**Six-axis arc welding robot with feeder, torch and table**

**Who and why**
- Public technical colleges equip their welding workshops by tender. Trainees program the robot and weld small steel parts on it.
- The colleges look after it for many years, so the faces and plugs where it meets other equipment follow common standards.

**Performance**
- Payload 5 kg; reach 1,411 mm to the wrist centre.
- Axis speeds, from the base outward: 154, 154, 228, 343, 384 and 721°/s.
- Returns to a taught point within ±0.1 mm.
- Turns at least 140° each way, to serve stations on both sides.
- Gas metal arc welding at 250 A, with 1.2 mm wire at up to 20 m/min.
- Table of at least 550 × 400 mm, 600 to 750 mm high. The torch reaches all of it with the wire vertical.
- Robot, full spool and table together: at most 250 kg.

**Safety and care**
- The arm holds its pose when power fails.
- Welding current must not find a way through the arm's bearings and gears.
- After a motor change, college staff can restore an axis's reference position in the workshop.
- Indoor use, among spatter and grinding dust.

**Must fit**
- Tool face: ISO 9409-1-40-4-M6.
- Floor: four M16 anchors on a 276 mm square.
- Wire: 15 kg spools, EN ISO 544 S 300.
- Control cabinet and power source, supplied separately: a size 16B motor connector and a 50-70 welding plug.

**Volume and maker**
- 400 a year.
- The maker is a machine builder. No press dies or permanent moulds will be made for this product, and final assembly has one hoist and an arbor press.

# The design

## What the reach asks of the shoulder

The shoulder axis stands 180 mm ahead of the base axis and 400 mm above the floor. The link arm is 600 mm long. The forearm's line lies 120 mm off the elbow axis, and the wrist centre is 620 mm along it. Stretched, that gives 180 + 600 + √(120² + 620²) = 1,411 mm.

Static load on the shoulder comes near its worst with the arm stretched. By estimate the link arm weighs 17 kg at 0.3 m, forearm and feeder 41 kg at 0.55 m, the wrist 8 kg at 1.15 m, and the payload is 5 kg at 1.45 m. Together that is 44 kg m, or about 430 N m. With the elbow bent so that the forearm's centre of mass lies furthest out, it is (17 × 0.3 + 54 × 0.6) × 9.81 + 87 = 455 N m, where 87 N m is the elbow's own load. The drive is rated at 570 N m, so no balancer is needed.

## Keeping weight off the far end

| Choice | Taken | Alternative, and why it loses |
|---|---|---|
| Wrist motors | Behind the elbow, driving nested shafts | In the wrist, 3 × 1.9 kg move 0.7 m outward and add 40 N m at the shoulder. Two 64 mm motors side by side measure 138 mm across their bevelled corners; the wrist is 134 mm round |
| Wire spool | On the turning column | On the elbow, 15.75 kg × 9.81 × 0.6 m adds 93 N m, and static load takes about 550 of 570 N m |
| Wire feeder | Above the elbow | Beside the spool, the driven wire must also be pushed through the 1.9 m run past shoulder and elbow |
| Torch hose | Outside the wrist | A 34 mm hose doesn't pass the 21 mm bore of the A4 gear, which two of the wrist's shafts already use |
| Large structures | Aluminium | Some 50 kg of castings would gain over 80 kg in iron and break the 250 kg limit |

## Six drives

A1 and A2 each have a 1.9 kW motor and a 120:1 cycloidal reducer; A3 has a smaller pair at 104:1. These reducers bring their own main bearings, so the castings carry these axes on pilots and flat faces. The wrist uses three 0.35 kW motors and strain wave gears of 80:1, 80:1 and 50:1. Belts and bevels lie ahead of these gears, which divide their play by 50 or 80.

| Axis | Static need, N m | Motor × ratio, N m | Reducer rating, N m | Brake × ratio, N m |
|---|---|---|---|---|
| A1 | none | 6 × 120 = 720 | 600 | 1,440 |
| A2 | 455 | 720 | 600 | 1,440 |
| A3 | 87 | 2.6 × 104 = 270 | 245 | 416 |
| A4 | 14 | 0.6 × 80 = 48 | 34 | 80 |
| A5 | 14 | 48 | 22 | 80 |
| A6 | 7 | 0.6 × 50 = 30 | 16 | 50 |

Motor figures are before losses. A3 is taken at its worst tilt, by estimate with 6 kg m along the forearm and 6.5 kg m above it: √(6² + 6.5²) × 9.81 = 87 N m. A4 and A5 are taken with 5 kg at 250 mm plus the hand, A6 with 5 kg at the torch's 134 mm offset.

Nine screws on a hard steel ring join each large reducer's carrier to its casting. On A1 and A2, nine M10 at 40 kN on an 86 mm circle hold 9 × 40,000 × 0.12 × 0.043 = 1,860 N m by friction, against a peak of 1,400. On A3, nine M8 at 25 kN on 64 mm hold 860 against 600. Three spring pins back each joint.

## Three shafts through one forearm

A 25 mm tube drives A4, a 15 mm tube A5 and an 8 mm rod A6. Each tube carries the next shaft in needle bearings, some set deep inside to shorten the free span. The first whirl is estimated at 8,100 rpm against at most 6,100 in use, and needs a test. The outer tube drives by two tangs, so its rear bearing and the gear need not line up exactly.

In the fork, bevels turn the A5 and A6 drives outward and a belt in each cheek carries them forward. The belts slide on slack, and an idler on an eccentric tightens each one. Lip seals part the greased gear rooms from the dry belts.

## Hoses, wire and cables

- The motor cables loop round axis 1 inside the base drum; those for A3 to A6 then run in a conduit outside the shoulder and up the link arm. None passes the wrist.
- The feeder's supply sleeve has 1.9 m free between its clamps, for the travel of shoulder and elbow.
- The feeder stands on 15 mm insulators. A 22 mm phenolic disc parts torch from flange: the flange screws' heads end 10 mm short of the torch holder. The wire is live back to its spool, whose body and hub are plastic, as are the guides and liners up to the feeder. Current returns from a screw on the table's foot.

## Pieces and how they are made

At 400 a year, sand patterns pay off for hollow shapes. Most other pieces start as sheet, plate, bar or tube.

| Pieces | Material | Process, and what it asks |
|---|---|---|
| Base frame, column, link arm, forearm, fork, swing housing | A356 | Sand cast with cores: 1.5° draft on most faces, walls of 7 to 8 mm on drum, link arm and forearm, stock on machined seats |
| Wrist body, hand housing, belt covers, motor plate | 6061-T6 | Turned or milled |
| Fork flange | 7075-T6 | Turned, drilled |
| Short shafts, bearing sleeves, trunnion, tool flange | C45 | Turned; bearing seats of the shafts ground |
| Middle and inner shafts | Hardened shaft steel | Sawn from ground stock |
| Foot plate, spool post, shelf, feeder tray | S235 | Laser cut, bent where needed |
| Feeder chassis and hood | DC01 | Laser cut, bent; chassis corners welded |
| Carrier screw rings | 450 HB steel | Laser cut, both faces ground |
| Torch housing, insulating disc | Phenolic laminate | Turned |
| Table | S235 | Plate and square tube, welded |

Reducers, motors, bearings, belts, bevels, wire drive, swan neck, collision mount and spool hub are bought.

## Building and zeroing it

Assembly runs from the floor up: base and cables, column, link arm, forearm, wrist, feeder, torch. An M12 eye on the column takes the hoist. Where no anvil can back a bearing, its shaft is ground to slide in, so no press force crosses the balls. A shim of 0.1 to 0.7 mm under the A5 trunnion takes out end play.

For zeroing, A1 to A5 each have a sprung pin that a probe pushes into a notch on the next link. A6 has two engraved lines.

## Check against the brief

- **Payload and reach:** met, 5 kg at 1,411 mm.
- **Speeds:** met (3,100 / 120 × 6 = 155°/s on A1 and A2, 231 on A3, 450 on A4 and A5). At its rated 6,000 rpm the motor of A6 would give 6,000 / 50 × 6 = 720 and miss by 1°/s, so the wrist motors are ordered with a top speed of 6,100 rpm, which gives 732. On its own, A6 needs 6,010 rpm of it. A4 and A5 at full speed can ask (343 + 384) / 6 = 121 rpm more of that motor, so the controller must then hold A6 to 717°/s.
- **±0.1 mm:** to be tested.
- **Turn:** met, 155° each way.
- **Welding:** 250 A through 70 mm² cable is 3.6 A/mm². The wire drive is ordered for 1,340°/s, at which the rim of its 30 mm roll feeds π × 30 × 1,340 / 360 = 351 mm/s, or 21.05 m/min. At 1,270°/s it would feed 19.95, which misses 20 by 0.05, and by more as the wire sinks into the roll's groove and slips. The faster drive leaves 5% for both; the feed is to be tested. The current is met on ratings, 250 A for the torch, 350 A for its socket and 400 A for the supply plug; duty to be tested.
- **Table:** met, 640 × 490 mm and 652 mm high. With the wire vertical, the far corner puts the wrist about 960 mm from the shoulder axis, where 1,231 is possible. The near edge folds A3 to about 131°, within its 158°.
- **Mass:** met by estimate: robot 127, feeder and torch 13, spool and carrier 23, table 60, together 223 kg of 250. The pieces still to be added must stay within the other 27.
- **Power failure:** met, every brake exceeds its static load.
- **Welding current:** insulated as above; resistance to be tested.
- **Reference position:** met, though A6 is set by eye.
- **Interfaces:** met: four M6 on a 40 mm circle with a 25 mm recess and a 6 mm pin; 18 mm floor holes on a 276 mm square; a 50 mm hub for spool bores from 50.5 mm; a size 16B connector and a 50-70 socket.
- **Spatter and dust:** seals and covers are in place; to be tested.

Trade-offs that I accept, save where a need is missed:
- The torch hose should bend no tighter than 3 × 34 = 102 mm. By estimate it reaches 98 with A5 folded far back, and 87 if its loop falls to the wrong side. This needs a test first. Broken strands can burn at 250 A, so the controller stops A5 before the hose bends below 102 mm, at the cost of some torch angles, and a hanger must hold the loop to its side. The need is missed until a trial with the hose gives the hanger's place and the angle at which A5 has to stop.
- With the link arm leaning back, the feeder tray would meet motor 1, so the controller cuts A3's range there.
- The stop buffers protect at teaching speed. At full speed the software limits must brake first. If these fail, the arm can strike someone, so the stops of A1 to A3 must hold it from full speed with 5 kg, with the arm stretched and no help from the brakes. This need is missed. On A2 the masses above come to 17 × 0.3² + 41 × 0.55² + 8 × 1.15² + 5 × 1.45² = 35 kg m², and at 2.69 rad/s they alone bring ½ × 35 × 2.69² = 127 J. A buffer that gives 10 of its 20 mm would have to press with 12.7 kN on average, or 24 N/mm² on its 26 mm face, which is more than it can take. The energy of all three axes, with their rotors and the motors' push, has to be worked out, and then the buffers, lugs and fastenings that hold it.
- The spool post swings only 5 mm above the A1 stop block. So does the slot cover, and its dog passes 8 mm above the connector box's lid, so a shorter post would not be enough. Each of these can shear a finger, so a guard must keep fingers out at every angle and leave the A1 zeroing pin and oil drain within reach. This need is missed: the guard's shape and fit round stop, drain and box have to be worked out.
- The base's sill and the root of one buffer rib on the link arm are thick and may hold shrinkage. The first castings are sectioned there.

To the buyer: the model that follows doesn't have the hose's hanger, the stops for full speed or the finger guard yet. All three, and the angle at which A5 has to stop, must be settled before the arm is released.

design.py (build123d, millimetres) builds the pieces and their assembly, and ends with product, the parts list, where each made piece names the folder of its shop programs. Its other words: bodies: what moves as one, the first standing still; joins: how the copies of a body hold; joints: a tree, each at 0 in the pose drawn; couples: gears, screws, belts and cables; springs: their two ends; cables: drawn only; order: each copy with the way it comes from, and how far; show: about six seconds of the product at work; stands: false if it is held, hung or bolted down; mounted: what a wall, door or bench holds; yearly: how many are made in a year; spec: the ratings, loads, sizes and flows of such a product; drives: what moves each axis; tools: tool points with their payload; harnesses: wires and cables with their ends, holds and runs, cut to length; tolerances: datums, sizes and fits that matter, by piece. Part 1 of 6:

FILE: design.py
"""Six-axis arc welding robot, 5 kg at 1411 mm, with wire feeder, spool carrier, torch and welding table.

Every link has x across (toward the shoulder motor), -y forward and z up. Round pieces lie along their own z.
"""
import functools
import math
from bisect import bisect
from collections import namedtuple
from itertools import accumulate

from build123d import *


# ---- Axes and pose
SHOULDER_Y, SHOULDER_Z, LINK_L, ELBOW_UP, FOREARM_L, HAND_L = -180, 400, 600, 120, 620, 115
A2, A3, A4, A5, A6 = -111, 118, 15, 40, 0  # as the controller reads them
ZEROING = {"A1": 0, "A2": -90, "A3": 90, "A4": 0, "A5": 45, "A6": 0}  # where the gauge pins drop into their notches, and the marks of A6 meet
LIMITS = {"A1": (-155, 155), "A2": (-180, 65), "A3": (-15, 158), "A4": (-350, 350), "A5": (-130, 130), "A6": (-350, 350)}

# ---- Shop standards
DRAFT, LEAD_IN, SLIP, WIDE_SLIP = 1.5, 0.5, 0.03, 0.08  # degrees on castings; chamfer; what comes off a spigot, and off a large one
PITCH = {3: 0.5, 4: 0.7, 5: 0.8, 6: 1, 8: 1.25, 10: 1.5, 12: 1.75, 16: 2}
TAP_DRILL = {3: 2.5, 4: 3.3, 5: 4.2, 6: 5, 8: 6.8, 10: 8.5, 12: 10.2}
CLEAR = {3: 3.4, 4: 4.5, 5: 5.5, 6: 6.6, 8: 9, 10: 11, 16: 18}
HEAD = {3: 5.5, 4: 7, 5: 8.5, 6: 10, 8: 13, 10: 16, 16: 24}
HEX_KEY = {3: 2.5, 4: 3, 5: 4, 6: 5, 8: 6, 10: 8, 16: 14}
CLINCH = {4: (5.4, 7.9, 2), 5: (6.4, 8.7, 2), 6: (8.7, 11, 4)}  # hole, diameter and height of self-clinching nuts
RING_GRIP, CUP_GRIP, SEAL_GRIP = 0.01, 0.035, 0.2  # how tight inner rings, drawn needle cups and lip seals sit
KEY_W, KEY_L, KEY_SEAT, KEY_WAY, PIN_D = 3, 8, 1.8, 1.4, 3  # DIN 6885 keys of the wrist, their depth in shaft and hub, and its cross pins
GAUGE_REACH, GAUGE_TIP, NOTCH_D, TIP_D = 14, 12, 4, 1.4  # from a zeroing cartridge's seat to the next link and to its pin's tip; the notch in that link, and the tip
GAUGE_W, GAUGE_HALF, GAUGE_SCREWS = 28, 11, [(x, -8.5) for x in (-9, 9)]  # block of a cartridge

# ---- Cycloidal reducers: z = 0 is the carrier's face, the case's flange lies from neck to seat
Gear = namedtuple("Gear", "flange body neck seat length pcd screw count carrier carrier_pcd carrier_screw carrier_count web wall pin pin_l")
BIG_GEAR = Gear(188, 160, 44, 66, 76, 174, 8, 16, 120, 86, 10, 9, 18, 44, 8, 30)
SMALL_GEAR = Gear(140, 118, 38, 56, 64, 129, 6, 16, 88, 64, 8, 9, 16, 60, 6, 26)
CARRIER_PILOT, GEAR_ROOM, PINION_WAY = 2, 2, 40  # depth of the carrier's recess, oil room behind the case, hole for the pinion
# The carriers' screws, grade 12.9, are tightened to 40 kN (M10, 65 N m) and 25 kN (M8, 33 N m) on a hard ring, and hold 1860 and 860 N m by friction; three spring pins back them
SCREW_RING_W, SCREW_RING_T = 23, 4.8

# ---- Servomotors: z = 0 is the flange, the shaft points along +z, the sockets stand on the +y side
Servo = namedtuple("Servo", "side length pilot pilot_l pcd screw flange shaft shaft_l stator rotor")
BIG_SERVO = Servo(126, 178, 110, 6, 145, 8, 12, 22, 40, 108, 64)
MID_SERVO = Servo(100, 176, 95, 5, 115, 8, 12, 19, 40, 82, 48)
SMALL_SERVO = Servo(64, 160, 50, 3, 70, 5, 8, 10, 45, 50, 29)
PILOT_CORD, PILOT_GROOVE = 1.5, (2, 1.2)  # O-ring round the pilot of a motor that stands in oil; width and depth of its step
SOCKET_UP, SOCKET_OUT, PLUG_D, PLUG_L = 20, 20, 21, 52  # M17 angled sockets and their plugs

# ---- Foot plate and base frame
FOOT_W, FOOT_T, FOOT_HOLES, FOOT_PCD = 324, 20, 276, 298  # four holes of 18 for M16 floor anchors
DRUM_R, DRUM_TOP, DRUM_WALL, BOX_FLOOR, SILL_Z = 162, 212, 7, 31, 46
# The pedestal of reducer 1 stands on a cone, 20 thick, that runs out into the bolted rim; diameter and z of its top and of its underside
CONE_TOP, CONE_UNDER = [(150, 90), (154, 76), (166, 67), (230, SILL_Z)], [(236, 21), (132, 54), (122, 70)]
A1_Z = 256  # carrier face of reducer 1
BOX_HALF, BOX_Y, BOX_TOP, BOX_WALL, GASKET_T, GASKET_FITTED = 106, (176, 298), 162, 12, 1.5, 1.25  # connector box
X30_AT, X31_AT, EARTH_AT, X30_CUT, X30_HOLES = (-26, 118), (58, 118), (58, 76), (86, 36), (103, 32)  # x and z on the box's rear wall; cut-out and holes of a size 16B housing
BOARD_W, BOARD_D, BOARD_T, BOARD_Y, BOARD_SEAT, STANDOFF_L = 160, 90, 1.6, 234, 36, 8
BOARD_HOLES = [(x, y) for x in (-75, 0, 75) for y in (-40, 40)]
STOP_Y, STOP_Z, STOP_W, STOP_D, STOP_H = -160, 182, 40, 38, 58  # block of the A1 stop
STOP_BUFFER, STOP_BUFFER_AT, DOG_HALF, DOG_T = (40, 32, 8), (8, 21), 18, 20  # diameter, length and stud of its buffers, their place on it, and the dog that meets them
WAY_W, WAY_H, WAY_R, WAY_Z, BULKHEAD_Y, BULKHEAD_T, WAY_AT, BUNDLE_D = 172, 100, 12, 101, 158, 20, (25, 95), 28  # cable way into the box, its bulkhead, and where the bundle passes
DRAIN_R, DRAIN_Z, DRAIN_L, DRAIN_HOLE = 97, 177, 70, 14.5  # oil drain of A1
LINK_BUFFER = (26, 20, 6)
CLAMP_UP, CLAMP_BORE, BUNDLE_BORE, CLIP_UP, CLIP_BORE, LOOP_R = 25, 35, 29, 16, 13.5, 118  # heights and bores of the clamps on conduit, bundle and cables; radius of the A1 loop

# ---- Rotating column; rows are y, z0, z1, x0, x1, fullness
PLATE_R, PLATE_Z, DISH_Z = 158, (216, 258), 243
BARREL_R, A2_X, HOOD_X, HOOD_R = 106, -52, 42, 89
WELL_HALF = 77  # room round motor 1
COLUMN_ROWS = [(-225, 318, 470, -36, 20, 4), (-185, 262, 498, -42, 27, 4), (-140, 226, 501, -45, 33, 4), (-100, 190, 482, -56, 58, 4), (-70, 170, 460, -86, 88, 4.5),
               (-35, 165, 432, -94, 101, 4.5), (5, 165, 394, -94, 104, 4.5), (45, 170, 358, -91, 100, 4), (75, 180, 332, -80, 86, 4), (97, 195, 312, -58, 64, 4)]
SLOT_HALF, SLOT_Y, SLOT_TOP, HORN_HALF, HORN_Y, OUTLET_AT = 70, 104, 276, 96, 170, (35, 136)  # cable slot at the rear, and the grommet in its lid
POST_X, POST_RIBS, POST_SCREW_Z = 172, (-30, 90), (236, 280)  # seat of the spool post
OUTRIGGER_Z, OUTRIGGER_T, OUTRIGGER_SCREWS = 270, 8, [(-140, 8), (-140, -22)]  # seat of the conduit outrigger
EYE_AT = (-17, -140, 497)

# ---- Link arm; rows are z, outer x, inner x, half width
LINK_ROWS = [(-100, -198, -124, 100), (10, -203, -124, 100), (100, -212, -127, 90), (200, -218, -130, 80), (350, -214, -126, 71), (480, -196, -114, 68), (590, -179, -100, 77), (677, -174, -99, 77)]
LINK_FULL, LINK_WALL = 5, 8
PORT_D, PORT_PCD, PORT_COVER, PORT_X = 76, 94, 110, (-208, -184)  # core openings on the outer side
LINK_CLAMP = (-216, 420)  # x and z of the conduit clamp
LINK_BUFFERS = [(-110, 172, (-46, 46)), (-93, 505, (-40, 32))]  # x, z and both ends of the ribs that carry the buffers; these meet their lugs 1.5 to 3.5 degrees past each limit

# ---- Forearm; rows are y, half height, half width, fullness
A3_X, ELBOW_R, ARM_FRONT, ARM_REAR = -36, 71, -275, 213
SADDLE_T, SADDLE_HALF = 7, 60  # the wall that the room leaves over the elbow's spot faces, and how far it runs to each side
ARM_ROWS = [(-280, 67, 67, 2), (-255, 67, 67, 2), (-215, 61, 62, 2), (-150, 56, 59, 2.1), (-70, 57, 65, 2.3), (20, 58, 81, 2.6), (110, 57, 103, 3.2), (185, 56, 114, 4), (220, 56, 114, 4)]
ARM_ROOM = [(-310, 38, 38, 2), (-256, 38, 38, 2), (-215, 53, 54, 2), (-150, 49, 52, 2.1), (-70, 50, 58, 2.3), (20, 51, 73, 2.6), (110, 50, 95, 3.2), (165, 48, 103, 3.8), (192, 41, 102, 4), (250, 41, 102, 4)]
WEB_ROWS = [(-215, 72, 110, -8, 8, 2.5), (-160, 48, 110, -17, 15, 2.5), (-105, 18, 110, -25, 18, 3), (-55, -24, 110, -29, 19, 4), (0, -40, 110, -30, 19, 4), (50, -24, 110, -29, 19, 4), (90, 24, 110, -24, 18, 3), (140, 70, 110, -12, 12, 2.5)]
LUG_X, LUG_W, ARM_LUGS = -109, 36, [(-104, 46), (71, 93)]  # end, width, y and z of the lugs that the A3 buffers meet
TRAY_Z, TRAY_SCREWS = 190, [(x, y) for x in (-28, 28) for y in (-20, 140)]
MOTOR_GAP, MOTOR_PLATE_T, SPACER_L = 75, 12, 54
PLATE_SCREWS = [(x * side, z * level) for x, z in ((44, 48), (78, 45)) for side in (1, -1) for level in (1, -1)]
PLATE_DOWELS, DOWEL_HOLES = [(61, 47), (-61, -47)], (4, 4.1)  # the first locates the motor plate, the second clocks it
BRIDGE_Y, BELT4_Y, BELT5_Y, COUPLING_Y = 170, 185.5, 205.5, 221  # rear bearing's face, the middles of both belts, the coupling
TEETH_HALF, HUB_END, HUB_SCREW = 5.5, 14.5, 11  # from a belt's middle to the end of a pulley's teeth, to the end of its clamp hub, and to the clamp screw
CLAMP_HUBS = {8: (30, 9), 10: (30, 9.5), 15: (33, 11.5), 25: (42, 16.5)}  # by bore: diameter, and how far the screw lies off the axis

# ---- Wrist; y runs rearward from the wrist centre
WRIST_D, FORK_REAR, FLANGE_T, FLUTE_D, FLUTE_L, SEAM_Y, BODY_PCD = 134, 216, 12, 12, 5, 230, 107
BODY_GROOVE, BODY_SLOT = (WRIST_D - 2, 299, 301), (10, 28, 3)  # diameter and both sides of the groove round the wrist body; width, length and depth of the slot on its top
A4_OUT, A4_SEAT, A4_END, A4_PCD, A4_OUT_PCD, A4_IN_PCD, A4_HUB = 225, 247, 279, 84, 46, 32.5, 39  # faces and circles of the A4 reducer
FLANGE_BORE, MIDDLE_SEAL_Y = 21, 202  # the fork flange's bore, and the back of the lip seal in it that shuts the bevel room off from the forearm
CHEEK_X, BELT_X, COVER_X, BOSS_X = (45, 62), 56, 75, 78
NEAR_R, FAR_R, THROAT_Y, BELT_HALF = 46, 36, 92, 19
THROAT_BUFFER, THROAT_SPOT, A5_STOP, NOSE_STOP_Z = (15, 12, 4), 22, 132, 92  # the A5 buffers and their spot faces; the angle at which the hand's nose meets them, and how far out
APEX5_Y, APEX6_Y = 165, 120  # where the cross shafts meet the forearm's axis
FORK_ROWS = [(86, 52, 40, 4), (110, 55, 43, 3.5), (135, 58, 50, 2.8), (160, 64, 62, 2.1), (180, 67, 67, 2), (221, 67, 67, 2)]  # y, half width, half height, fullness
FORK_SCREWS, FORK_SCREW_Y, CHANNEL_W, CHANNEL_Z = [(x, z) for x in (-21, 21) for z in (-52, 52)], 196, 14, 45
NEAR_SCREWS = [(y, z) for y in (50, 135) for z in (-27, 27)]
FAR_SCREWS = [(y, z) for y in (30, 90) for z in (-27, 27)]
SLEEVE_D, SLEEVE_SEAT, SLEEVE_PCD, SLEEVE_ROOM = 38, 48, 48, 58  # bearing sleeves, measured from a bevel pair's apex
MITRE_TEETH, MITRE_MODULE, MITRE_FACE, MITRE_BACK, MITRE_SCREW = 20, 1.5, 7, 27, 22
SHAFT_BEARINGS, PULLEY_AT, BELT_AT, COVER_ROOM = (28, 51.5), 56.5, 64, 71
TRUNNION_D, TRUNNION_SEAT, TRUNNION_PCD, TRUNNION_FLANGE, TRUNNION_SHIM = 43, 54, 52, 59, 0.5
BELT_SLACK, IDLER_D, IDLER_THROW, IDLER_ROOM = 3, 24, 3.5, 36  # what the wrist belts have over their shortest length, and the idlers that take it up
SPLINE_OD, SPLINE_W, SPLINE_PCD, SPLINE_PD, CUP_L, CUP_PCD, CUP_BOSS, WAVE_L, WAVE_SCREW = 60, 6.5, 54, 43.2, 21.4, 19, 3.6, 11.1, 8.8  # size 17 strain wave set
WAVE_W, WAVE_KEY, CUP_PIN_PCD, CLAMP_RING_T, SEAL_PLATE_T = 6.2, 6.5, 22, 6.4, 2
SEAL_HUB_D, WAVE_BEARING_X, WAVE_PULLEY_KEY, WAVE_END = 22, 57, 67, 72.5  # the A5 wave shaft's bearing in the seal plate's hub, its pulley's key, and its end
SPLINE5_X, SPLINE6_Z, CARRIER_SEAT, CARRIER_PCD = 46.4, 68.6, 52, 73
SWING_R, SWING_HALF, SWING_FRONT, HAND_D, HAND_PCD, HAND_STEP, NOSE_D, NOSE_Z, CAP_PCD = 38, 44, 58, 88, 81, 77, 74, 102, 66
COLLAR_D, COLLAR_L, RIM_Z = 86, 12, 44  # fluted collar of the swing housing, and where its machined rim begins
NEAR_SEAL, FAR_SEAL, FAR_BEARING_X = (60, 72, 7), (40, 47, 4), 31  # shaft, bore and width of the lip seals of A5, and where the far bearing stands
TOOL_PCD, TOOL_RIM, TOOL_RECESS, TOOL_PIN = 40, 50, 25, 6  # ISO 9409-1-40-4-M6
TOOL_THREAD = 7  # depth of the tool's threads, which end blind in front of the A6 grease room

# ---- Torch; z runs from the wrist centre along A6, y toward the torch
DISC_D, DISC_T, HOLDER_W, HOLDER_T, HOLDER_RIB = 68, 22, 64, 10, 12
MOUNT_Z, MOUNT_Y, MOUNT_D, MOUNT_L, MOUNT_PCD = 192, 56, 58, 46, 42
TORCH_Y, TORCH_D, CLAMP_W, CLAMP_L, CAP_T = 134, 34, 54, 50, 22
TORCH_REAR, TORCH_NUT, NECK_Z = 136, 258, 264
NECK_D, NECK_STRAIGHT, NECK_R, NECK_BEND, NECK_END = 18, 75, 110, 45, 36
NECK_BORE, CONDUCTOR_D, JACKET_BORE = 7, 13, 15  # layers of the swan neck
NOZZLE_L, STICK_OUT = 60, 14
HOSE_D, HOSE_BORE, NIPPLE_L, HOSE_END_L, CRIMP = 34, 28, 24, 40, 0.7  # the hose's jacket, the nipples that it is crimped on, and how far a ferrule squeezes it
NECK_DOG_W, NECK_DOG_L, TORCH_PIN, BODY_SCREW_Z, BODY_SCREW_TIP = 6, 4, 4, 247, 2.5  # the neck's dogs; how far the clamp's dowel stands in the housing; place and depth of the body's screw
NECK_GROOVE = (10.6, 258, 260)  # diameter and both sides of the groove for the gas seal

# ---- Feeder, in the forearm's frame
TRAY_HALF, TRAY_Y, TRAY_T, UPSTAND_Z = 112, (-112, 450), 3, 322
HOOD_HALF, HOOD_Y, HOOD_Z, HOOD_LIP, HOOD_T = 104, (-110, 268), (222, 384), 42, 1.2
FLOOR_Z, CHASSIS_T = 208, 2
SIDE_TOP, GUSSET_TOP, GUSSET_L, CORNER_GAP = 264, 340, (90, 20), 0.2  # tops of the chassis's sides and of their gussets, the gussets' length at foot and top, and the root gap of the corner welds
FEEDER_FEET = [(x, y) for x in (-76, 76) for y in (-70, 230)]
KNOBS = [(-50, 250), (205, 250)]  # y and z
SWITCH_PLUG_L = 46
WIRE_X, WIRE_Z, ROLL_Y, ROLL_D, WIRE_D = 55, 286, 20, 30, 1.2
DRIVE_SCREWS = [(x, ROLL_Y + y) for x in (0, 78) for y in (-45, 45)]
STUD_AT, VALVE_AT, CONTROL_AT = (10, 245), (-55, 250), (-20, 310)  # x and z on the rear wall
BUSH_D, BUSH_FLANGE, BUSH_KEY, BUSH_L, SOCKET_THREAD, SOCKET_Z, WELD_PLUG_END = 30, 42, (4, 17.5), 14, 18, (-32, 16), 105  # the 50-70 welding socket: its bushes, their key's width and reach, its body and plug
EAR_X, EAR_Y, EAR_W, EAR_Z = -134, 130, 60, (222, 262)  # the tray's ear is cranked outward, which keeps its clamp's stud 22 from the insulated case

# ---- Spool carrier
POST_Y, POST_Z, POST_T, POST_LIP = (-80, 135), (PLATE_Z[0], 756), 4, 26  # the post ends level with the column's skirt, and so swings over the A1 stop
SPOOL_Y, SPOOL_Z, SPOOL_D, SPOOL_W, SPOOL_BORE = 76, 458, 300, 100, 52  # EN ISO 544 S 300
SHELF_SCREWS = [(POST_X + 34, y) for y in (-50, 105)]
SHELF_Y, SHELF_Z, SHELF_W, GUIDE_AT = (-92, 150), POST_Z[1] + TRAY_T, 125, (POST_X + 74, -35)
SHELF_LIP, LIP_SLOTS = 24, (-10, 65)  # height of the shelf's lip, and y of its two slots
SUPPLY_UP, SUPPLY_BORE = 30, 44  # clamps of the supply sleeve

# ---- Welding table
TABLE_AT, TABLE_TURN, TABLE_W, TABLE_D, TABLE_T, TABLE_Z = (110, -980), -3, 640, 490, 15, 652
PEDESTAL_W, PEDESTAL_WALL, TABLE_FOOT = 100, 5, 300
PEDESTAL_SCREWS = [(28, 235), (28, 390)]  # y and z of the screws that take the clips of the work lead

X, Y, Z = Vector(1, 0, 0), Vector(0, 1, 0), Vector(0, 0, 1)
UP = (Align.CENTER, Align.CENTER, Align.MIN)
DOWN = (Align.CENTER, Align.CENTER, Align.MAX)
SLOPE = math.tan(math.radians(DRAFT))


# ======== Lofted bodies

def section(x, y0, y1, z0, z1, n, mid, slope, side):
    """The outline across X at x: y0 to y1 wide at height mid, z0 to z1 high. n: 2 an ellipse, 3 full, 6 nearly square; (above, below) if they differ. Both halves lean in from mid by slope, the draft."""
    y, half, edges = (y0 + y1) / 2, (y1 - y0) / 2, []
    for high, power in zip((z1 - mid, z0 - mid), n if isinstance(n, tuple) else (n, n)):
        if abs(high) < 1e-6:
            edges.append(Edge.make_line((x, y1, mid), (x, y0, mid)))
            continue
        lean = min(slope * abs(high), 0.6 * half)
        turns = [k * math.pi / 400 for k in range(401)]
        rise = [abs(math.sin(t)) ** (2 / power) if 0 < k < 400 else 0 for k, t in enumerate(turns)]
        fine = [Vector(x, y + (half - lean * r) * math.copysign(abs(math.cos(t)) ** (2 / power), math.cos(t)), mid + high * r) for t, r in zip(turns, rise)]
        run = [0, *accumulate((b - a).length for a, b in zip(fine, fine[1:]))]
        spots = [(bisect(run, s := run[-1] * k / 12) - 1, s) for k in range(1, 12)]
        points = [fine[0], *(fine[i] + (fine[i + 1] - fine[i]) * ((s - run[i]) / (run[i + 1] - run[i])) for i, s in spots), fine[-1]]
        ways = [Vector(0, -lean, way * high).normalized() * (run[-1] / 12) for way in (1, -1)]
        edges.append(Edge.make_spline(points, ways, parameters=list(range(13)), scale=False))
    return Wire([edges[side < 0], Edge.make_line((x, y0, mid), (x, y1, mid))] if side else edges)


def rounded(s, depth, how):
    """Rows that close the end s over depth: a "dome", a barrel about "y" or "z" (which narrows at its tip, for draft), or "flat" with an edge of that radius."""
    x, y0, y1, z0, z1, n, mid = s
    y, out = (y0 + y1) / 2, []
    for f in (0.12, 0.2, 0.3, 0.4, 0.5, 0.6, 0.7, 0.8, 0.87, 0.93, 0.97, 0.99, 1):
        fy, fz = {"dome": (f, f), "y": (1, f), "z": (f, 1 - (1 - f) ** 4 * 1.3), "flat": (1, 1)}[how]
        edge = abs(depth) * (1 - f) * (how == "flat")
        out.append((x + depth * (1 - math.sqrt(1 - f * f)), y + (y0 - y) * fy + edge, y + (y1 - y) * fy - edge, mid + (z0 - mid) * fz + edge, mid + (z1 - mid) * fz - edge, n, mid))
    return out


def even(rows):
    """Rows at even steps, on curves that pass through the given ones and never overshoot them: a loft through uneven sections bulges."""
    flat = [(*r[:5], *(r[5] if isinstance(r[5], tuple) else (r[5], r[5])), r[6]) for r in rows]
    steps = [math.hypot(b[0] - a[0], max(abs(v - u) for u, v in zip(a[1:5], b[1:5]))) for a, b in zip(flat, flat[1:])]
    rates = [[(v - u) / h for u, v in zip(a, b)] for a, b, h in zip(flat, flat[1:], steps)]
    slopes = [rates[0], *([2 * p * q / (p + q) if p * q > 0 else 0 for p, q in zip(a, b)] for a, b in zip(rates, rates[1:])), rates[-1]]
    out, count = [], min(max(round(sum(steps) / 15), 20), 40)
    for i in range(count):
        s, k = i * sum(steps) / (count - 1), 0
        while k < len(steps) - 1 and s > steps[k]:
            s, k = s - steps[k], k + 1
        t, h = s / steps[k], steps[k]
        r = [(1 + 2 * t) * (1 - t) ** 2 * a + t * (1 - t) ** 2 * h * p + t * t * (3 - 2 * t) * b + t * t * (t - 1) * h * q for a, b, p, q in zip(flat[k], flat[k + 1], slopes[k], slopes[k + 1])]
        out.append((*r[:5], (r[5], r[6]), r[7]))
    return out


def laid(rows, wall, start, end, past):
    rows = [(*r[:5], r[5] if len(r) > 5 else 2.5, r[6] if len(r) > 6 else (r[3] + r[4]) / 2) for r in rows]
    if wall:
        slope = lambda k, i: (rows[min(k + 1, len(rows) - 1)][i] - rows[max(k - 1, 0)][i]) / (rows[min(k + 1, len(rows) - 1)][0] - rows[max(k - 1, 0)][0])
        rows = [(r[0], *(r[i] + wall * math.hypot(1, slope(k, i)) * (1 if i % 2 else -1) for i in range(1, 5)), *r[5:]) for k, r in enumerate(rows)]
    for way, how in ((1, start), (-1, end)):
        first, rest = (rows[0], rows[1:]) if way > 0 else (rows[-1], rows[-2::-1])
        first = (first[0] + way * (wall if how else -past * bool(wall)), *first[1:])
        rows = ((rounded(first, way * max(how[0] - wall, 1), how[1]) if how else [first]) + rest)[::way]
    return even(rows)


def body(rows, wall=0.0, start=None, end=None, side=0, past=1.0, draft=1.5, at=Plane.XY):
    """A smooth solid along X through rows (x, y0, y1, z0, z1, n, mid); n and mid may be left off; mid = z0 (a flat bottom) is for solid bodies with square or dome ends only.
    start, end: (depth, "dome", "y", "z" or "flat") closes that end inside the first or last x, round or with an edge radius, and the next row lies further in than depth; None cuts it square and leaves it open.
    With wall: the room inside, which runs past an open end. side: 1 or -1 gives only what lies above or below mid; a room then reaches 1 past it, so that a half shell is the one less the other. at: where X, Y and Z lie."""
    rows = [(*r[:6], r[6] - side * bool(wall)) for r in laid(rows, wall, start, end, past)]
    near = [(rows[max(k - 1, 0)], rows[min(k + 1, len(rows) - 1)]) for k in range(len(rows))]
    steep = [min(math.hypot(1, max(abs(b[1] - a[1]), abs(b[2] - a[2])) / (b[0] - a[0])), 4) for a, b in near]
    return Solid.make_loft([at * section(*r, math.tan(math.radians(draft)) * s, side) for r, s in zip(rows, steep)])


# ======== Seats and features

def seat(at, out, across=None):
    """A place whose z points along out."""
    return Location(Plane(at, x_dir=across or (Y if abs(out.X) > 0.9 else X), z_dir=out))


def lift(z):
    return Pos(0, 0, z)


def flip(z=0):
    """Upside down at that height."""
    return Pos(0, 0, z) * Rot(180, 0, 0)


def ring(place, pcd, count, start=0):
    """The seats of a screw circle."""
    return [place * Rot(0, 0, start + 360 * k / count) * Pos(pcd / 2, 0, 0) for k in range(count)]


def corners(place, width, depth):
    return [place * Pos(x * width / 2, y * depth / 2, 0) for x in (-1, 1) for y in (-1, 1)]


def eased(profile, size=LEAD_IN):
    """An anticlockwise (diameter, z) outline with a chamfer on each square outside corner."""
    points, out = [Vector(d / 2, z) for d, z in profile], []
    for before, p, after in zip(points[-1:] + points, points, points[1:] + points[:1]):
        a, b = p - before, after - p
        c = min(size, 0.3 * a.length, 0.3 * b.length)
        square = p.X > 0 and a.normalized().cross(b.normalized()).Z > 0.99
        out += [p - a.normalized() * c, p + b.normalized() * c] if square and c else [p]
    return [(round(2 * p.X, 3), round(p.Y, 3)) for p in out]


def turned(profile, size=LEAD_IN):
    """The body of revolution of an anticlockwise (diameter, z) outline."""
    with BuildPart() as piece:
        with BuildSketch(Plane.XZ):
            Polygon(*[(d / 2, z) for d, z in eased(profile, size)], align=None)
        revolve(axis=Axis.Z)
    return piece.part


def tube(bore, outside, z0, z1, size=0):
    return turned([(bore, z0), (outside, z0), (outside, z1), (bore, z1)], size)


def block(x, y, z):
    """A box between two values on each axis."""
    return Solid.make_box(*(abs(b - a) for a, b in (x, y, z)), Plane((min(x), min(y), min(z))))


def pad(place, width, depth, radius, height, taper=DRAFT):
    """A rounded block that rises from a place, with draft."""
    with BuildPart() as piece:
        for z, less in ((0, 0), (height, height * math.tan(math.radians(taper)))):
            with BuildSketch(Plane(place).offset(z)):
                RectangleRounded(width - 2 * less, depth - 2 * less, radius - less)
        loft(ruled=True)
    return piece.part


def slab(place, width, depth, radius, height):
    with BuildPart() as piece:
        with BuildSketch(Plane(place)):
            RectangleRounded(width, depth, radius)
        extrude(amount=height)
    return piece.part


def roof(place, z0, z1, reach=200):
    """What lies between z0 and z1 of a place, both ends drafted for a pull along its x."""
    fall = reach * SLOPE
    with BuildPart() as piece:
        with BuildSketch(Plane.XZ):
            Polygon((-reach, z0 + fall), (0, z0), (reach, z0 + fall), (reach, z1 - fall), (0, z1), (-reach, z1 - fall), align=None)
        extrude(amount=reach, both=True)
    return place * piece.part


def boss(place, d, z0, z1):
    """A round boss that lies in the parting; the pull is along the place's x."""
    return (place * tube(0, d, z0 - 1, z1 + 1)) & roof(place, z0, z1, d / 2 + 1)


def folded(plane, points, t, start, end):
    """Sheet bent to the left at each of the outside corners given, with an inner radius of one thickness, from start to end along the plane's normal."""
    outer = [Vector(p) for p in points]
    left = [(b - a).normalized().rotate(Axis.Z, 90) * t for a, b in zip(outer, outer[1:])]
    inner = [outer[0] + left[0], *(p + a + b for p, a, b in zip(outer[1:], left, left[1:])), outer[-1] + left[-1]]
    with BuildPart() as piece:
        with BuildSketch(plane.offset(start)):
            with BuildLine():
                FilletPolyline(*outer, radius=2 * t)
                FilletPolyline(*inner, radius=t)
                Line(outer[0], inner[0])
                Line(outer[-1], inner[-1])
            make_face()
        extrude(amount=end - start, dir=plane.z_dir)
    return piece.part


def cut(tool, *seats):
    """Takes the tool out of the piece being built, at each seat."""
    add([at * tool for at in seats] or tool, mode=Mode.SUBTRACT)


def drilled(seats, d, depth):
    cut(tube(0, d, -depth, 1), *seats)


def sunk(seats, m, depth, head):
    """Clearance holes under counterbores; the seats lie under the screws' heads."""
    room = math.ceil(HEAD[m] * 1.08)
    cut(turned([(0, -depth), (CLEAR[m], -depth), (CLEAR[m], 0), (room, 0), (room, head), (0, head)], 0), *seats)


def tapped(seats, m, depth):
    """Blind threads, drilled three pitches deeper."""
    core, floor = TAP_DRILL[m], -depth - 3 * PITCH[m]
    cut(turned([(0, floor - 0.3 * core), (core, floor), (core, -depth), (m, -depth), (m, 1), (0, 1)], 0), *seats)


def bored(place, *steps):
    """A stepped bore of (diameter, depth) under a place, with a lead-in at each step."""
    outline, top = [(0, 0)], 0
    for d, depth in steps:
        outline += [(d + 2 * LEAD_IN, -top), (d, -top - LEAD_IN), (d, -depth)]
        top = depth
    cut(turned([(0, -top), *outline[::-1]], 0), place)


def clinch_holes(seats, m, t):
    """Holes for self-clinching nuts, which stand on the seats."""
    drilled(seats, CLINCH[m][0], t)


def faced(place, d, stock=12):
    """Machines a round face at a place."""
    cut(tube(0, d, 0, stock), place)


def groove(d, z0, z1):
    """A groove round z, down to that diameter."""
    cut(tube(d, d + 20, z0, z1))


def case_seats(place, gear, z):
    return ring(place * flip(z), gear.pcd, gear.count, 180 / gear.count)


def carrier_seats(place, gear, z):
    return ring(place * flip(z), gear.carrier_pcd, gear.carrier_count)


def carrier_pins(place, gear, z):
    return ring(place * flip(z), gear.carrier_pcd, 3, 60)


def pin_depth(gear):
    """How deep a spring pin stands in the carrier; its other end lies just under the screw ring."""
    return gear.pin_l - gear.web + 1


def motor_seats(place, servo, z=0):
    return ring(place * flip(z), servo.pcd, 4, 45)


def case_mount(place, gear):
    """Recess and threads for a cycloidal reducer's case."""
    bored(place * flip(gear.seat), (gear.body, gear.length - gear.seat + GEAR_ROOM))
    tapped(case_seats(place, gear, gear.seat), gear.screw, 15)


def carrier_mount(place, gear, servo):
    """Recess for a reducer's carrier, and from the other side the motor's pilot, which is the oil room and holds the carrier's screws."""
    bored(place * lift(CARRIER_PILOT), (gear.carrier, CARRIER_PILOT))
    bored(place * flip(-gear.wall), (servo.pilot + 2 * PILOT_GROOVE[0], PILOT_GROOVE[1]), (servo.pilot, gear.wall - gear.web), (PINION_WAY, gear.wall))
    drilled(carrier_seats(place, gear, -gear.web), CLEAR[gear.carrier_screw], gear.web)
    drilled(carrier_pins(place, gear, -gear.web), gear.pin, gear.web)
    tapped(motor_seats(place, servo, -gear.wall), servo.screw, 15)


def oil_port(place, depth, thread=12):
    """M10 x 1 for a DIN 906 plug, and the way to the oil room."""
    cut(turned([(0, -depth - 0.3 * 9), (9, -depth), (9, -thread), (10, -thread), (10, 5), (0, 5)], 0), place)


def gauge_hole(place):
    """M10 x 1 for a zeroing cartridge."""
    oil_port(place, GAUGE_TIP + 1, 9)


def notch(gauge):
    """The centre-drilled notch for the pin of the cartridge on that seat."""
    cut(turned([(0, -NOTCH_D / 2), (1, -NOTCH_D / 2), (1, 0.5 - NOTCH_D / 2), (NOTCH_D + 2, 1), (0, 1)], 0), gauge * lift(-GAUGE_REACH))


def gauge_screws(gauge, y):
    return [gauge * seat((x, y, z), Y) for x, z in GAUGE_SCREWS]


def gear_gauge(gear):
    """The seat of a cartridge that feels a reducer's case."""
    return seat((gear.body / 2 + GAUGE_REACH, 0, CARRIER_PILOT + GAUGE_HALF), X)


def key_seat(d, z):
    return seat((d / 2 - KEY_SEAT, 0, z), X)


def make_small_key():
    with BuildPart() as key:
        with BuildSketch():
            SlotOverall(KEY_L, KEY_W, rotation=90)
        extrude(amount=KEY_W)
    return key.part


# ======== Frames of the links, and the seats that two pieces share

WORLD = Location()
LINK = Pos(0, SHOULDER_Y, SHOULDER_Z) * Rot(A2 + 90, 0, 0)
ARM = LINK * lift(LINK_L) * Rot(A3 - 90, 0, 0)
WRIST_BODY = ARM * Pos(0, -FOREARM_L, ELBOW_UP)
FORK = WRIST_BODY * Rot(0, -A4, 0)
HAND = FORK * Rot(A5 + 90, 0, 0)
TOOL = HAND * Rot(0, 0, A6)
TABLE = Pos(*TABLE_AT, 0) * Rot(0, 0, TABLE_TURN)
REARWARD, NEAR, FAR = seat((0, 0, 0), Y), seat((0, 0, 0), X), seat((0, 0, 0), -X)  # z along the forearm, and along A5 to each side
ARM_LINE = lift(ELBOW_UP) * REARWARD

GEAR_1 = seat((0, 0, A1_Z), -Z, Y)
GEAR_2 = seat((A2_X, SHOULDER_Y, SHOULDER_Z), -X)
GEAR_3 = seat((A3_X, 0, 0), -X)
CASE_2, CASE_3 = seat((A2_X, 0, 0), -X), seat((A3_X, 0, LINK_L), -X)  # on the link arm
TOOLING_D = 8  # holes that hold a piece on the machine's fixture
FOOT_TOOLING, COLUMN_TOOLING = [Pos(x, 0, FOOT_T) for x in (-135, 135)], [Pos(x, y, 270) for x, y in ((-110, -75), (-105, 85), (130, 30))]
LINK_TOOLING, ARM_TOOLING = [seat((-112, 0, z), X) for z in (350, 456)], [seat((22, y, z), X) for y, z in ((-82, 20), (82, 38))]
LINK_REST_X = -75  # cast lugs by which two vises hold the link arm, milled off afterwards
FOOT_SEATS, FOOT_DOWELS = ring(flip(FOOT_T), FOOT_PCD, 8, 22.5), ring(flip(FOOT_T), FOOT_PCD, 2, 90)
PILLAR_SEATS = [Pos(x, BOARD_Y + y, BOARD_SEAT) for x, y in BOARD_HOLES]
LID_SEATS = corners(Pos(0, sum(BOX_Y) / 2, BOX_TOP), 2 * BOX_HALF - 18, 80)
X30, X31, EARTH = (seat((x, BOX_Y[1], z), Y) for x, z in (X30_AT, X31_AT, EARTH_AT))
STOP = seat((0, STOP_Y, STOP_Z), -Y)
STOP_SEATS, STOP_DOWELS = corners(STOP, 24, 40), ring(STOP, 18, 2, 90)
STOP_BUFFER_SEATS = [seat((side * STOP_W / 2, *STOP_BUFFER_AT), X * side) for side in (1, -1)]
DRAIN, OUTLET = seat((-DRAIN_R, 0, DRAIN_Z), -X), Pos(*OUTLET_AT, SLOT_TOP + TRAY_T)
BASE_CLAMP = Rot(0, 0, -42) * Pos(0, LOOP_R, 52)
DISH_CLAMP = Rot(0, 0, -55) * Pos(0, LOOP_R, 0) * flip(DISH_Z - 7)
OUTLET_CLAMP = seat((-66, HORN_Y + DOG_T / 2, SLOT_TOP + TRAY_T), Z, -X)  # keeps the conduit under the link arm's way
HORNS = seat((0, HORN_Y, PLATE_Z[0] + 26), Y)
HORN_SEATS, HORN_DOWELS, SLOT_LID_SEATS = corners(HORNS, SLOT_HALF + HORN_HALF, 28), ring(HORNS, SLOT_HALF + HORN_HALF, 2), corners(Pos(0, OUTLET_AT[1], SLOT_TOP), SLOT_HALF + HORN_HALF, 40)
POST_SEATS = [seat((POST_X, y, z), X) for y in POST_RIBS for z in POST_SCREW_Z]
OUTRIGGER_SEATS, OUTRIGGER_CLAMP = [Pos(x, y, OUTRIGGER_Z + OUTRIGGER_T) for x, y in OUTRIGGER_SCREWS], seat((-252, 70, OUTRIGGER_Z + OUTRIGGER_T), Z, Y)
COLUMN_PORTS = [(seat((103, 25, 282), X), 60), (seat((-22, SHOULDER_Y - BARREL_R + 1, SHOULDER_Z), -Y), 53)]
ARM_PORTS = [(seat((2, 0, 1 - ELBOW_R), -Z), 26), (seat((CLAMP_HUBS[25][1], BELT4_Y - HUB_SCREW, ELBOW_UP - 55), -Z), 16)]  # oil, and the key for the A4 pulley
LINK_PORTS = [seat((x, 0, z), -X) for x, z in zip(PORT_X, (0, LINK_L))]
LINK_CLAMP_SEAT = seat((LINK_CLAMP[0], 0, LINK_CLAMP[1]), -X, Z)
LINK_BUFFER_SEATS = [seat((x, y, z), Y * y) for x, z, ends in LINK_BUFFERS for y in ends]
LINK_DRAINS = [(case * seat((0, y, gear.length + 4.5), Y * y), abs(y) - gear.body / 2 + 7) for case, gear, y in ((CASE_2, BIG_GEAR, 99), (CASE_3, SMALL_GEAR, -76))]
# The wrist's three gear rooms hold semi-fluid grease, which is pumped in at one plug until it comes fresh from the other;
# the axis then runs warm with that plug out, so that no pressure stays behind the seals. Their flanges get liquid gasket, as do the belt covers and the heads of the hub cap's screws
FORK_PORTS = [(seat((0, y, -z), -Z), z - 27) for y, z in ((128, 44.5), (184, 66))]
SWING_PORTS = [(seat((0, side * (SWING_R - 1), 0), Y * side), 22) for side in (1, -1)]
HAND_PORTS = [(seat(out * NOSE_D / 2 + Z * (HAND_STEP + 7), out), 16) for out in (-X, -Y)]
THROAT_BUFFER_SEATS = [Rot(side * A5_STOP + 90, 0, 0) * seat((0, -side * (NOSE_D / 2 + THROAT_BUFFER[1]), NOSE_STOP_Z), Y * side) for side in (1, -1)]  # in both edges of the fork's throat
WRIST_MOTORS = [ARM_LINE * Pos(x, 0, 0) * flip(ARM_REAR + MOTOR_PLATE_T + back) * Rot(0, 0, 180) for x, back in ((MOTOR_GAP, 0), (-MOTOR_GAP, 0), (0, SPACER_L))]
SHIM_SEAT = FAR * lift(TRUNNION_SEAT - TRUNNION_SHIM)  # in the far cheek, under the trunnion's flange
GAUGE_PAD = seat((WRIST_D / 2 - 3, 0, 275), X)  # on the wrist body
CASE_2_TURN = Rot(0, 0, 135)
GAUGE_1, GAUGE_2, GAUGE_3 = seat((0, HORN_Y + 10, 202), Y), GEAR_2 * CASE_2_TURN * gear_gauge(BIG_GEAR), GEAR_3 * gear_gauge(SMALL_GEAR)
GAUGE_4, NOTCH_5 = seat((WRIST_D / 2 + GAUGE_REACH, 0, FORK_REAR + (FLANGE_T + FLUTE_L) / 2), X), seat((CHEEK_X[0] + GAUGE_TIP, 0, NEAR_R - 2 + GAUGE_HALF), X)
GAUGE_5 = Rot(ZEROING["A5"] + 90, 0, 0) * NOTCH_5
MARK, MARK_DEPTH = Rot(0, 0, 247.5), 0.4  # the zeroing lines of A6
MOUNT = seat((0, MOUNT_Y, MOUNT_Z), Y)
TORCH = TOOL * Pos(0, TORCH_Y, 0)
NECK_TIP = Pos(0, -NECK_R, NECK_STRAIGHT) * Rot(NECK_BEND, 0, 0) * Pos(0, NECK_R, NECK_END)  # from the neck's start
TRAY_CLAMP, TRAY_TIES = seat((EAR_X, EAR_Y, sum(EAR_Z) / 2), -X, Y.rotate(Axis.X, 35)), [seat((-82, y, TRAY_Z), -Z, Y) for y in (330, 380)]
TRAY_NUTS, TRAY_GUIDE = [Pos(x, y, 0) * flip(TRAY_Z) for x, y in FEEDER_FEET] + [TRAY_CLAMP * flip(-TRAY_T)], seat((WIRE_X, TRAY_Y[1] - TRAY_T, WIRE_Z), -Y)
GUIDE_THREAD, GUIDE_STUD, GUIDE_HOLE, GUIDE_D, LINER_D = 20, 14, 20.5, 39, 11  # the wire guides with their M20 x 1.5 studs, and the liner between the guides
GUIDE_SCREW, GLAND_L = seat((LINER_D / 2, 0, 15), X), 34  # where a set screw bears on the liner, and the gland on the tray's guide
SUPPLY_CLAMP, SUPPLY_END = seat((GUIDE_AT[0], SHELF_Y[1] - 16, SHELF_Z), Z, Y.rotate(Axis.Z, 35)), seat((TRAY_HALF + 8, TRAY_Y[1], 224), Y, Z)
TRAY_NUTS.append(SUPPLY_END * flip(-TRAY_T))
WORK_LEAD = Pos(0, TABLE_FOOT / 2 - 40, TABLE_T)  # terminal of the welding current's return
GROMMET, GROMMET_D = seat((STUD_AT[0], TRAY_Y[1], STUD_AT[1]), Y), 44
FRONT_Y, BACK_Y = HOOD_Y[0] + 2, HOOD_Y[1] - 2  # outer faces of the feeder's chassis


# ======== Base

def make_foot_plate():
    with BuildPart() as plate:
        with BuildSketch():
            RectangleRounded(FOOT_W, FOOT_W, 22)
            with GridLocations(FOOT_HOLES, FOOT_HOLES, 2, 2):
                Circle(CLEAR[16] / 2, mode=Mode.SUBTRACT)
            Circle(110, mode=Mode.SUBTRACT)
        extrude(amount=FOOT_T)
        sunk([at * lift(9) for at in FOOT_SEATS], 10, 9, 12)
        drilled(FOOT_TOOLING, TOOLING_D, FOOT_T)
        drilled([at * flip() for at in FOOT_DOWELS], 10, FOOT_T)
    return plate.part


@functools.cache
def base_casting():
    """Outer body with its stock, the cable trough with the connector box, and the hollow of the pedestal."""
    low, seat_z, top_r = FOOT_T - 3, A1_Z - BIG_GEAR.seat, DRUM_R - 4
    inside = 2 * (top_r - DRUM_WALL)
    with BuildPart() as outer:
        add(turned([(0, low), (2 * DRUM_R, low), (2 * top_r, DRUM_TOP), (0, DRUM_TOP)], 0))
        add(pad(Pos(0, BOX_Y[1] - 104.5, low), 2 * BOX_HALF, 220, 18, BOX_TOP + 3 - low, 1.1))
        add(pad(Pos(0, STOP_Y + 9, low), STOP_W + 18, 32, 8, DRUM_TOP - 1 - low, 1.2))  # rib under the stop block
        add(pad(Pos(0, HORN_Y - 20, low), 26, 40, 8, DRUM_TOP - 1 - low, 1.2))  # rib for the A1 notch
    with BuildPart() as trough:
        add(turned([*CONE_TOP, (276, SILL_Z), (inside + 6, SILL_Z + 6), (inside, DRUM_TOP), (inside - 2, DRUM_TOP + 30), (0, DRUM_TOP + 30),
                    (0, seat_z - 9), (152, seat_z - 9), (154, seat_z + 3), (2 * DRAIN_R, seat_z + 3), (2 * DRAIN_R, seat_z - 22), (150, seat_z - 46)], 3))
        add(slab(Pos(0, sum(BOX_Y) / 2 - 3, BOX_FLOOR + 1), 2 * (BOX_HALF - BOX_WALL - 3), BOX_Y[1] - BOX_Y[0] - BOX_WALL, 8, BOX_TOP + 3 - BOX_FLOOR - 1))
        add(pad(Pos(0, sum(BOX_Y) / 2 - 3, BOX_TOP + 3), 2 * (BOX_HALF - BOX_WALL - 3), BOX_Y[1] - BOX_Y[0] - BOX_WALL, 8, 30))
        add(slab(seat((0, 115, WAY_Z), Y), WAY_W, WAY_H, WAY_R, 75))  # cable way into the box
        cut(tube(0, 22, -18, 0), BASE_CLAMP)
        cut(tube(0, 15, -8, 2), *PILLAR_SEATS)
        cut(block((-80, 80), (STOP_Y - 10, STOP_Y + 19), (SILL_Z - 1, DRUM_TOP + 31)))  # thicker wall behind the stop
    hollow = turned([(0, low - 25), (234, low - 25), (238, low), *CONE_UNDER, (120, seat_z - 40), (104, seat_z - 22), (0, seat_z - 22)], 0)
    return outer.part, trough.part, hollow

def make_base_frame():
    outer, trough, hollow = base_casting()
    with BuildPart() as base:
        add(outer)
        cut([trough, hollow])
        faced(flip(FOOT_T), 700)
        faced(GEAR_1 * flip(BIG_GEAR.seat), 200)
        case_mount(GEAR_1, BIG_GEAR)
        tapped(FOOT_SEATS, 10, 18)
        drilled(FOOT_DOWELS, 10, 12)
        cut(block((-120, 120), (BOX_Y[0] - 8, 320), (BOX_TOP, BOX_TOP + 10)))
        tapped(LID_SEATS, 5, 12)
        cut(block((-120, 120), (BOX_Y[1], 320), (0, 200)))
        cut(slab(X30 * lift(-14), *X30_CUT, 6, 15))
        drilled(corners(X30, *X30_HOLES), 4, 14)
        drilled([X31], 16, 14)
        drilled([EARTH], 6, 14)
        cut(block((-32, 32), (STOP_Y - 20, STOP_Y), (STOP_Z - STOP_H / 2, 220)))
        drilled(STOP_SEATS, 8, 20)
        drilled(STOP_DOWELS, 10, 12)
        oil_port(DRAIN, 22, 10)
        cut(tube(0, DRAIN_HOLE, 40, DRAIN_L), DRAIN)
        notch(GAUGE_1)
        tapped([BASE_CLAMP], 6, 11)
        cut(tube(0, 7.5, 0, 3), *PILLAR_SEATS)
        tapped(PILLAR_SEATS, 3, 7)
    return base.part


def box_cover(z, t):
    with BuildPart() as cover:
        add(slab(Pos(0, sum(BOX_Y) / 2 - 3, z), 2 * BOX_HALF - 4, BOX_Y[1] - BOX_Y[0] + 6, 6, t))
        drilled([at * lift(z + t - BOX_TOP) for at in LID_SEATS], CLEAR[5], t)
    return cover.part


def make_box_lid():
    return box_cover(BOX_TOP + GASKET_FITTED, 2)


def make_lid_gasket():
    with BuildPart() as gasket:
        add(box_cover(BOX_TOP, GASKET_T))
        cut(slab(Pos(0, sum(BOX_Y) / 2 - 3, BOX_TOP), 2 * (BOX_HALF - BOX_WALL - 3), BOX_Y[1] - BOX_Y[0] - BOX_WALL, 8, GASKET_T))
    return gasket.part


def make_box_bulkhead():
    """Keeps the trough's dust out of the connector box; the plugs are pushed through it one by one."""
    with BuildPart() as bulkhead:
        add(slab(seat((0, BULKHEAD_Y, WAY_Z), Y), WAY_W + 2, WAY_H + 2, WAY_R + 1, BULKHEAD_T))
        drilled([seat((WAY_AT[0], BULKHEAD_Y, WAY_AT[1]), -Y)], BUNDLE_D, BULKHEAD_T)
    return bulkhead.part


def make_stop_block():
    with BuildPart() as stop:
        with BuildSketch():
            RectangleRounded(STOP_W, STOP_H, 3)
        extrude(amount=STOP_D)
        drilled([STOP.inverse() * at * lift(STOP_D) for at in STOP_SEATS], CLEAR[8], STOP_D)
        drilled([STOP.inverse() * at * flip() for at in STOP_DOWELS], 10, 12.5)
        tapped(STOP_BUFFER_SEATS, 8, 12.5)
    return stop.part


# ======== Rotating column

@functools.cache
def column_casting():
    """Outer body with its stock, the well of motor 1, and the dish underneath with the cable slot."""
    (z0, z1), motor_z = PLATE_Z, A1_Z + BIG_GEAR.wall
    shoulder = seat((0, SHOULDER_Y, SHOULDER_Z), X)
    d = 2 * BARREL_R
    with BuildPart() as outer:
        add(body([(*row, 0) for row in COLUMN_ROWS], at=Plane.YZ) & roof(REARWARD, -222, 96, 600))
        cut(block((-110, 110), (-130, 110), (100, z0 + 8)))
        add(turned([(0, z0 - 1), (2 * PLATE_R, z0 - 1), (2 * PLATE_R, z1 - 4), (2 * PLATE_R - 3, z1), (2 * PLATE_R - 12, z1 + 3), (120, z1 + 14), (0, z1 + 14)], 0))
        add(shoulder * turned([(0, A2_X - 5), (d - 18, A2_X - 5), (d - 7, A2_X + 1), (d - 3, A2_X + 7), (d, 0), (d - 2, HOOD_X - 6), (d - 5, HOOD_X - 2), (d - 12, HOOD_X), (0, HOOD_X)], 0))
        cut(turned([(0, 0.5), (2 * HOOD_R - 4, 0.5), (2 * HOOD_R, 3.5), (2 * HOOD_R + 8, 130), (0, 130)], 0), shoulder)  # the hood round motor 2
        for side in (1, -1):  # horns beside the cable slot
            add(pad(seat((0, HORN_Y - 38, (z0 + SLOT_TOP) / 2 + 1), X * side), 88, SLOT_TOP - z0 + 8, 6, HORN_HALF))
        for y in POST_RIBS:
            add(pad(seat((0, y, 256), X), 34, 84, 10, POST_X + 3, 1.2))
        add(pad(seat((0, 2, 258), -X), 96, 38, 8, 152, 1.2))  # seat of the outrigger
        add(pad(seat((0, -8, 296), -X), 44, 66, 9, 118))  # lugs that the A2 buffers meet
        add(pad(seat((0, -140, 238), -X), 84, 40, 9, 116))
    with BuildPart() as well:
        with BuildSketch(Plane.XY.offset(motor_z - 4)):
            Polygon((WELL_HALF, 1 - WELL_HALF), (WELL_HALF, WELL_HALF - 1), (0, WELL_HALF + 1), (-WELL_HALF, WELL_HALF - 1), (-WELL_HALF, 1 - WELL_HALF), (0, -1 - WELL_HALF), align=None)
            fillet(vertices().filter_by(lambda v: abs(v.X) > 1), 30)
        extrude(amount=240)
        add(roof(WORLD, 0, motor_z + 220), mode=Mode.INTERSECT)
        cut(slab(lift(motor_z - 5), BIG_SERVO.side, BIG_SERVO.side, 14, 8))
        add(tube(0, BIG_SERVO.pilot - 8, A1_Z + BIG_GEAR.web + 3, motor_z + 4))
    with BuildPart() as dish:
        add(turned([(0, z0 - 40), (400, z0 - 40), (400, z0), (2 * PLATE_R - 18, z0), (2 * PLATE_R - 20, DISH_Z), (190, DISH_Z + 4), (176, A1_Z - 5), (0, A1_Z - 5)], 0))
        add(roof(WORLD, z0 - 35, 400, 210), mode=Mode.INTERSECT)
        add(slab(Pos(-4, -116, DISH_Z - 10), 56, 44, 14, 66))  # hollow of the shoulder's leg
        add(slab(Pos(0, SLOT_Y + 45, z0 - 10), 2 * SLOT_HALF, 100, 16, 100) & roof(REARWARD, SLOT_Y, SLOT_Y + 90, 400) & roof(WORLD, 0, SLOT_TOP + 28))
        cut(tube(0, 22, -14, 2), DISH_CLAMP)
    return outer.part, well.part, dish.part


def make_column():
    outer, well, dish = column_casting()
    with BuildPart() as column:
        add(outer)
        cut([well, dish])
        faced(GEAR_1 * lift(CARRIER_PILOT), 170, 6)
        cut(slab(lift(A1_Z + BIG_GEAR.wall), BIG_SERVO.side + 2, BIG_SERVO.side + 2, 14, 5))
        carrier_mount(GEAR_1, BIG_GEAR, BIG_SERVO)
        faced(GEAR_2 * lift(CARRIER_PILOT), 204, 50)
        faced(GEAR_2 * flip(-BIG_GEAR.wall), 172, 10)
        carrier_mount(GEAR_2, BIG_GEAR, BIG_SERVO)
        cut(block((POST_X, POST_X + 10), (-80, 140), (200, 320)))
        tapped(POST_SEATS, 8, 18)
        cut(block((-110, 110), (HORN_Y, HORN_Y + 10), (200, 300)))
        tapped(HORN_SEATS, 8, 21)
        drilled(HORN_DOWELS, 8, 16)
        cut(slab(Pos(0, SLOT_Y + 44, SLOT_TOP), 2 * HORN_HALF + 24, 100, 12, 30))
        tapped(SLOT_LID_SEATS, 5, 10)
        cut(block((-170, -122), (-50, 54), (OUTRIGGER_Z, OUTRIGGER_Z + 20)))
        tapped([Pos(x, y, OUTRIGGER_Z) for x, y in OUTRIGGER_SCREWS], 6, 13)
        tapped(gauge_screws(GAUGE_2, -GAUGE_HALF), 4, 8.5)
        faced(DISH_CLAMP, 24, 3)
        tapped([DISH_CLAMP], 6, 11)
        faced(Pos(*EYE_AT), 46, 20)
        tapped([Pos(*EYE_AT)], 12, 22)
        for at, depth in COLUMN_PORTS:
            oil_port(at, depth)
        drilled(COLUMN_TOOLING, TOOLING_D, 30)
    return column.part


def screw_ring(gear):
    """Spreads the force of a carrier's screws over the casting, and keeps its pins in."""
    with BuildPart() as washer:
        add(tube(gear.carrier_pcd - SCREW_RING_W, gear.carrier_pcd + SCREW_RING_W, 0, SCREW_RING_T))
        drilled(ring(lift(SCREW_RING_T), gear.carrier_pcd, gear.carrier_count), CLEAR[gear.carrier_screw], SCREW_RING_T)
    return washer.part


def make_main_screw_ring():
    return screw_ring(BIG_GEAR)


def make_elbow_screw_ring():
    return screw_ring(SMALL_GEAR)


def make_slot_cover():
    """The rear wall of the cable slot; its tongue is the dog of the A1 stop, and holds the A1 zeroing cartridge."""
    z0 = PLATE_Z[0]
    half = [(DOG_HALF, STOP_Z - 9), (DOG_HALF, z0 - 8), (DOG_HALF + 8, z0), (HORN_HALF, z0), (HORN_HALF, SLOT_TOP + TRAY_T)]
    with BuildPart() as cover:
        with BuildSketch(Plane.XZ.offset(-HORN_Y)):
            Polygon(*half, *[(-x, z) for x, z in half[::-1]], align=None)
            fillet(vertices(), 4)
        extrude(amount=-DOG_T)
        drilled([at * lift(DOG_T) for at in HORN_SEATS], CLEAR[8], DOG_T)
        drilled([at * lift(DOG_T) for at in HORN_DOWELS], 8, DOG_T)
        faced(GAUGE_1, 22)
        gauge_hole(GAUGE_1)
        tapped([OUTLET_CLAMP], 6, 9)
    return cover.part


def make_slot_lid():
    with BuildPart() as lid:
        add(slab(Pos(0, (SLOT_Y + HORN_Y - 5.5) / 2, SLOT_TOP), 2 * HORN_HALF, HORN_Y - SLOT_Y + 5, 3, TRAY_T))
        drilled([at * lift(TRAY_T) for at in SLOT_LID_SEATS], CLEAR[5], TRAY_T)
        drilled([OUTLET], GROMMET_D, TRAY_T)
    return lid.part


def make_gauge_block():
    """Carries the zeroing cartridge of A2, A3 or A5."""
    with BuildPart() as holder:
        add(slab(lift(-GAUGE_TIP), GAUGE_W, 2 * GAUGE_HALF, 1, GAUGE_TIP))
        gauge_hole(WORLD)
        drilled(gauge_screws(WORLD, GAUGE_HALF), CLEAR[4], 2 * GAUGE_HALF)
    return holder.part


def make_outrigger():
    with BuildPart() as bar:
        with BuildSketch(Plane.XY.offset(OUTRIGGER_Z)):
            Polygon((-128, -32), (-128, 18), (-160, 18), (-235, 88), (-270, 88), (-270, 52), (-180, -32), align=None)
            fillet(vertices(), 8)
        extrude(amount=OUTRIGGER_T)
        drilled(OUTRIGGER_SEATS, CLEAR[6], OUTRIGGER_T)
        drilled([OUTRIGGER_CLAMP], 6, OUTRIGGER_T)
    return bar.part
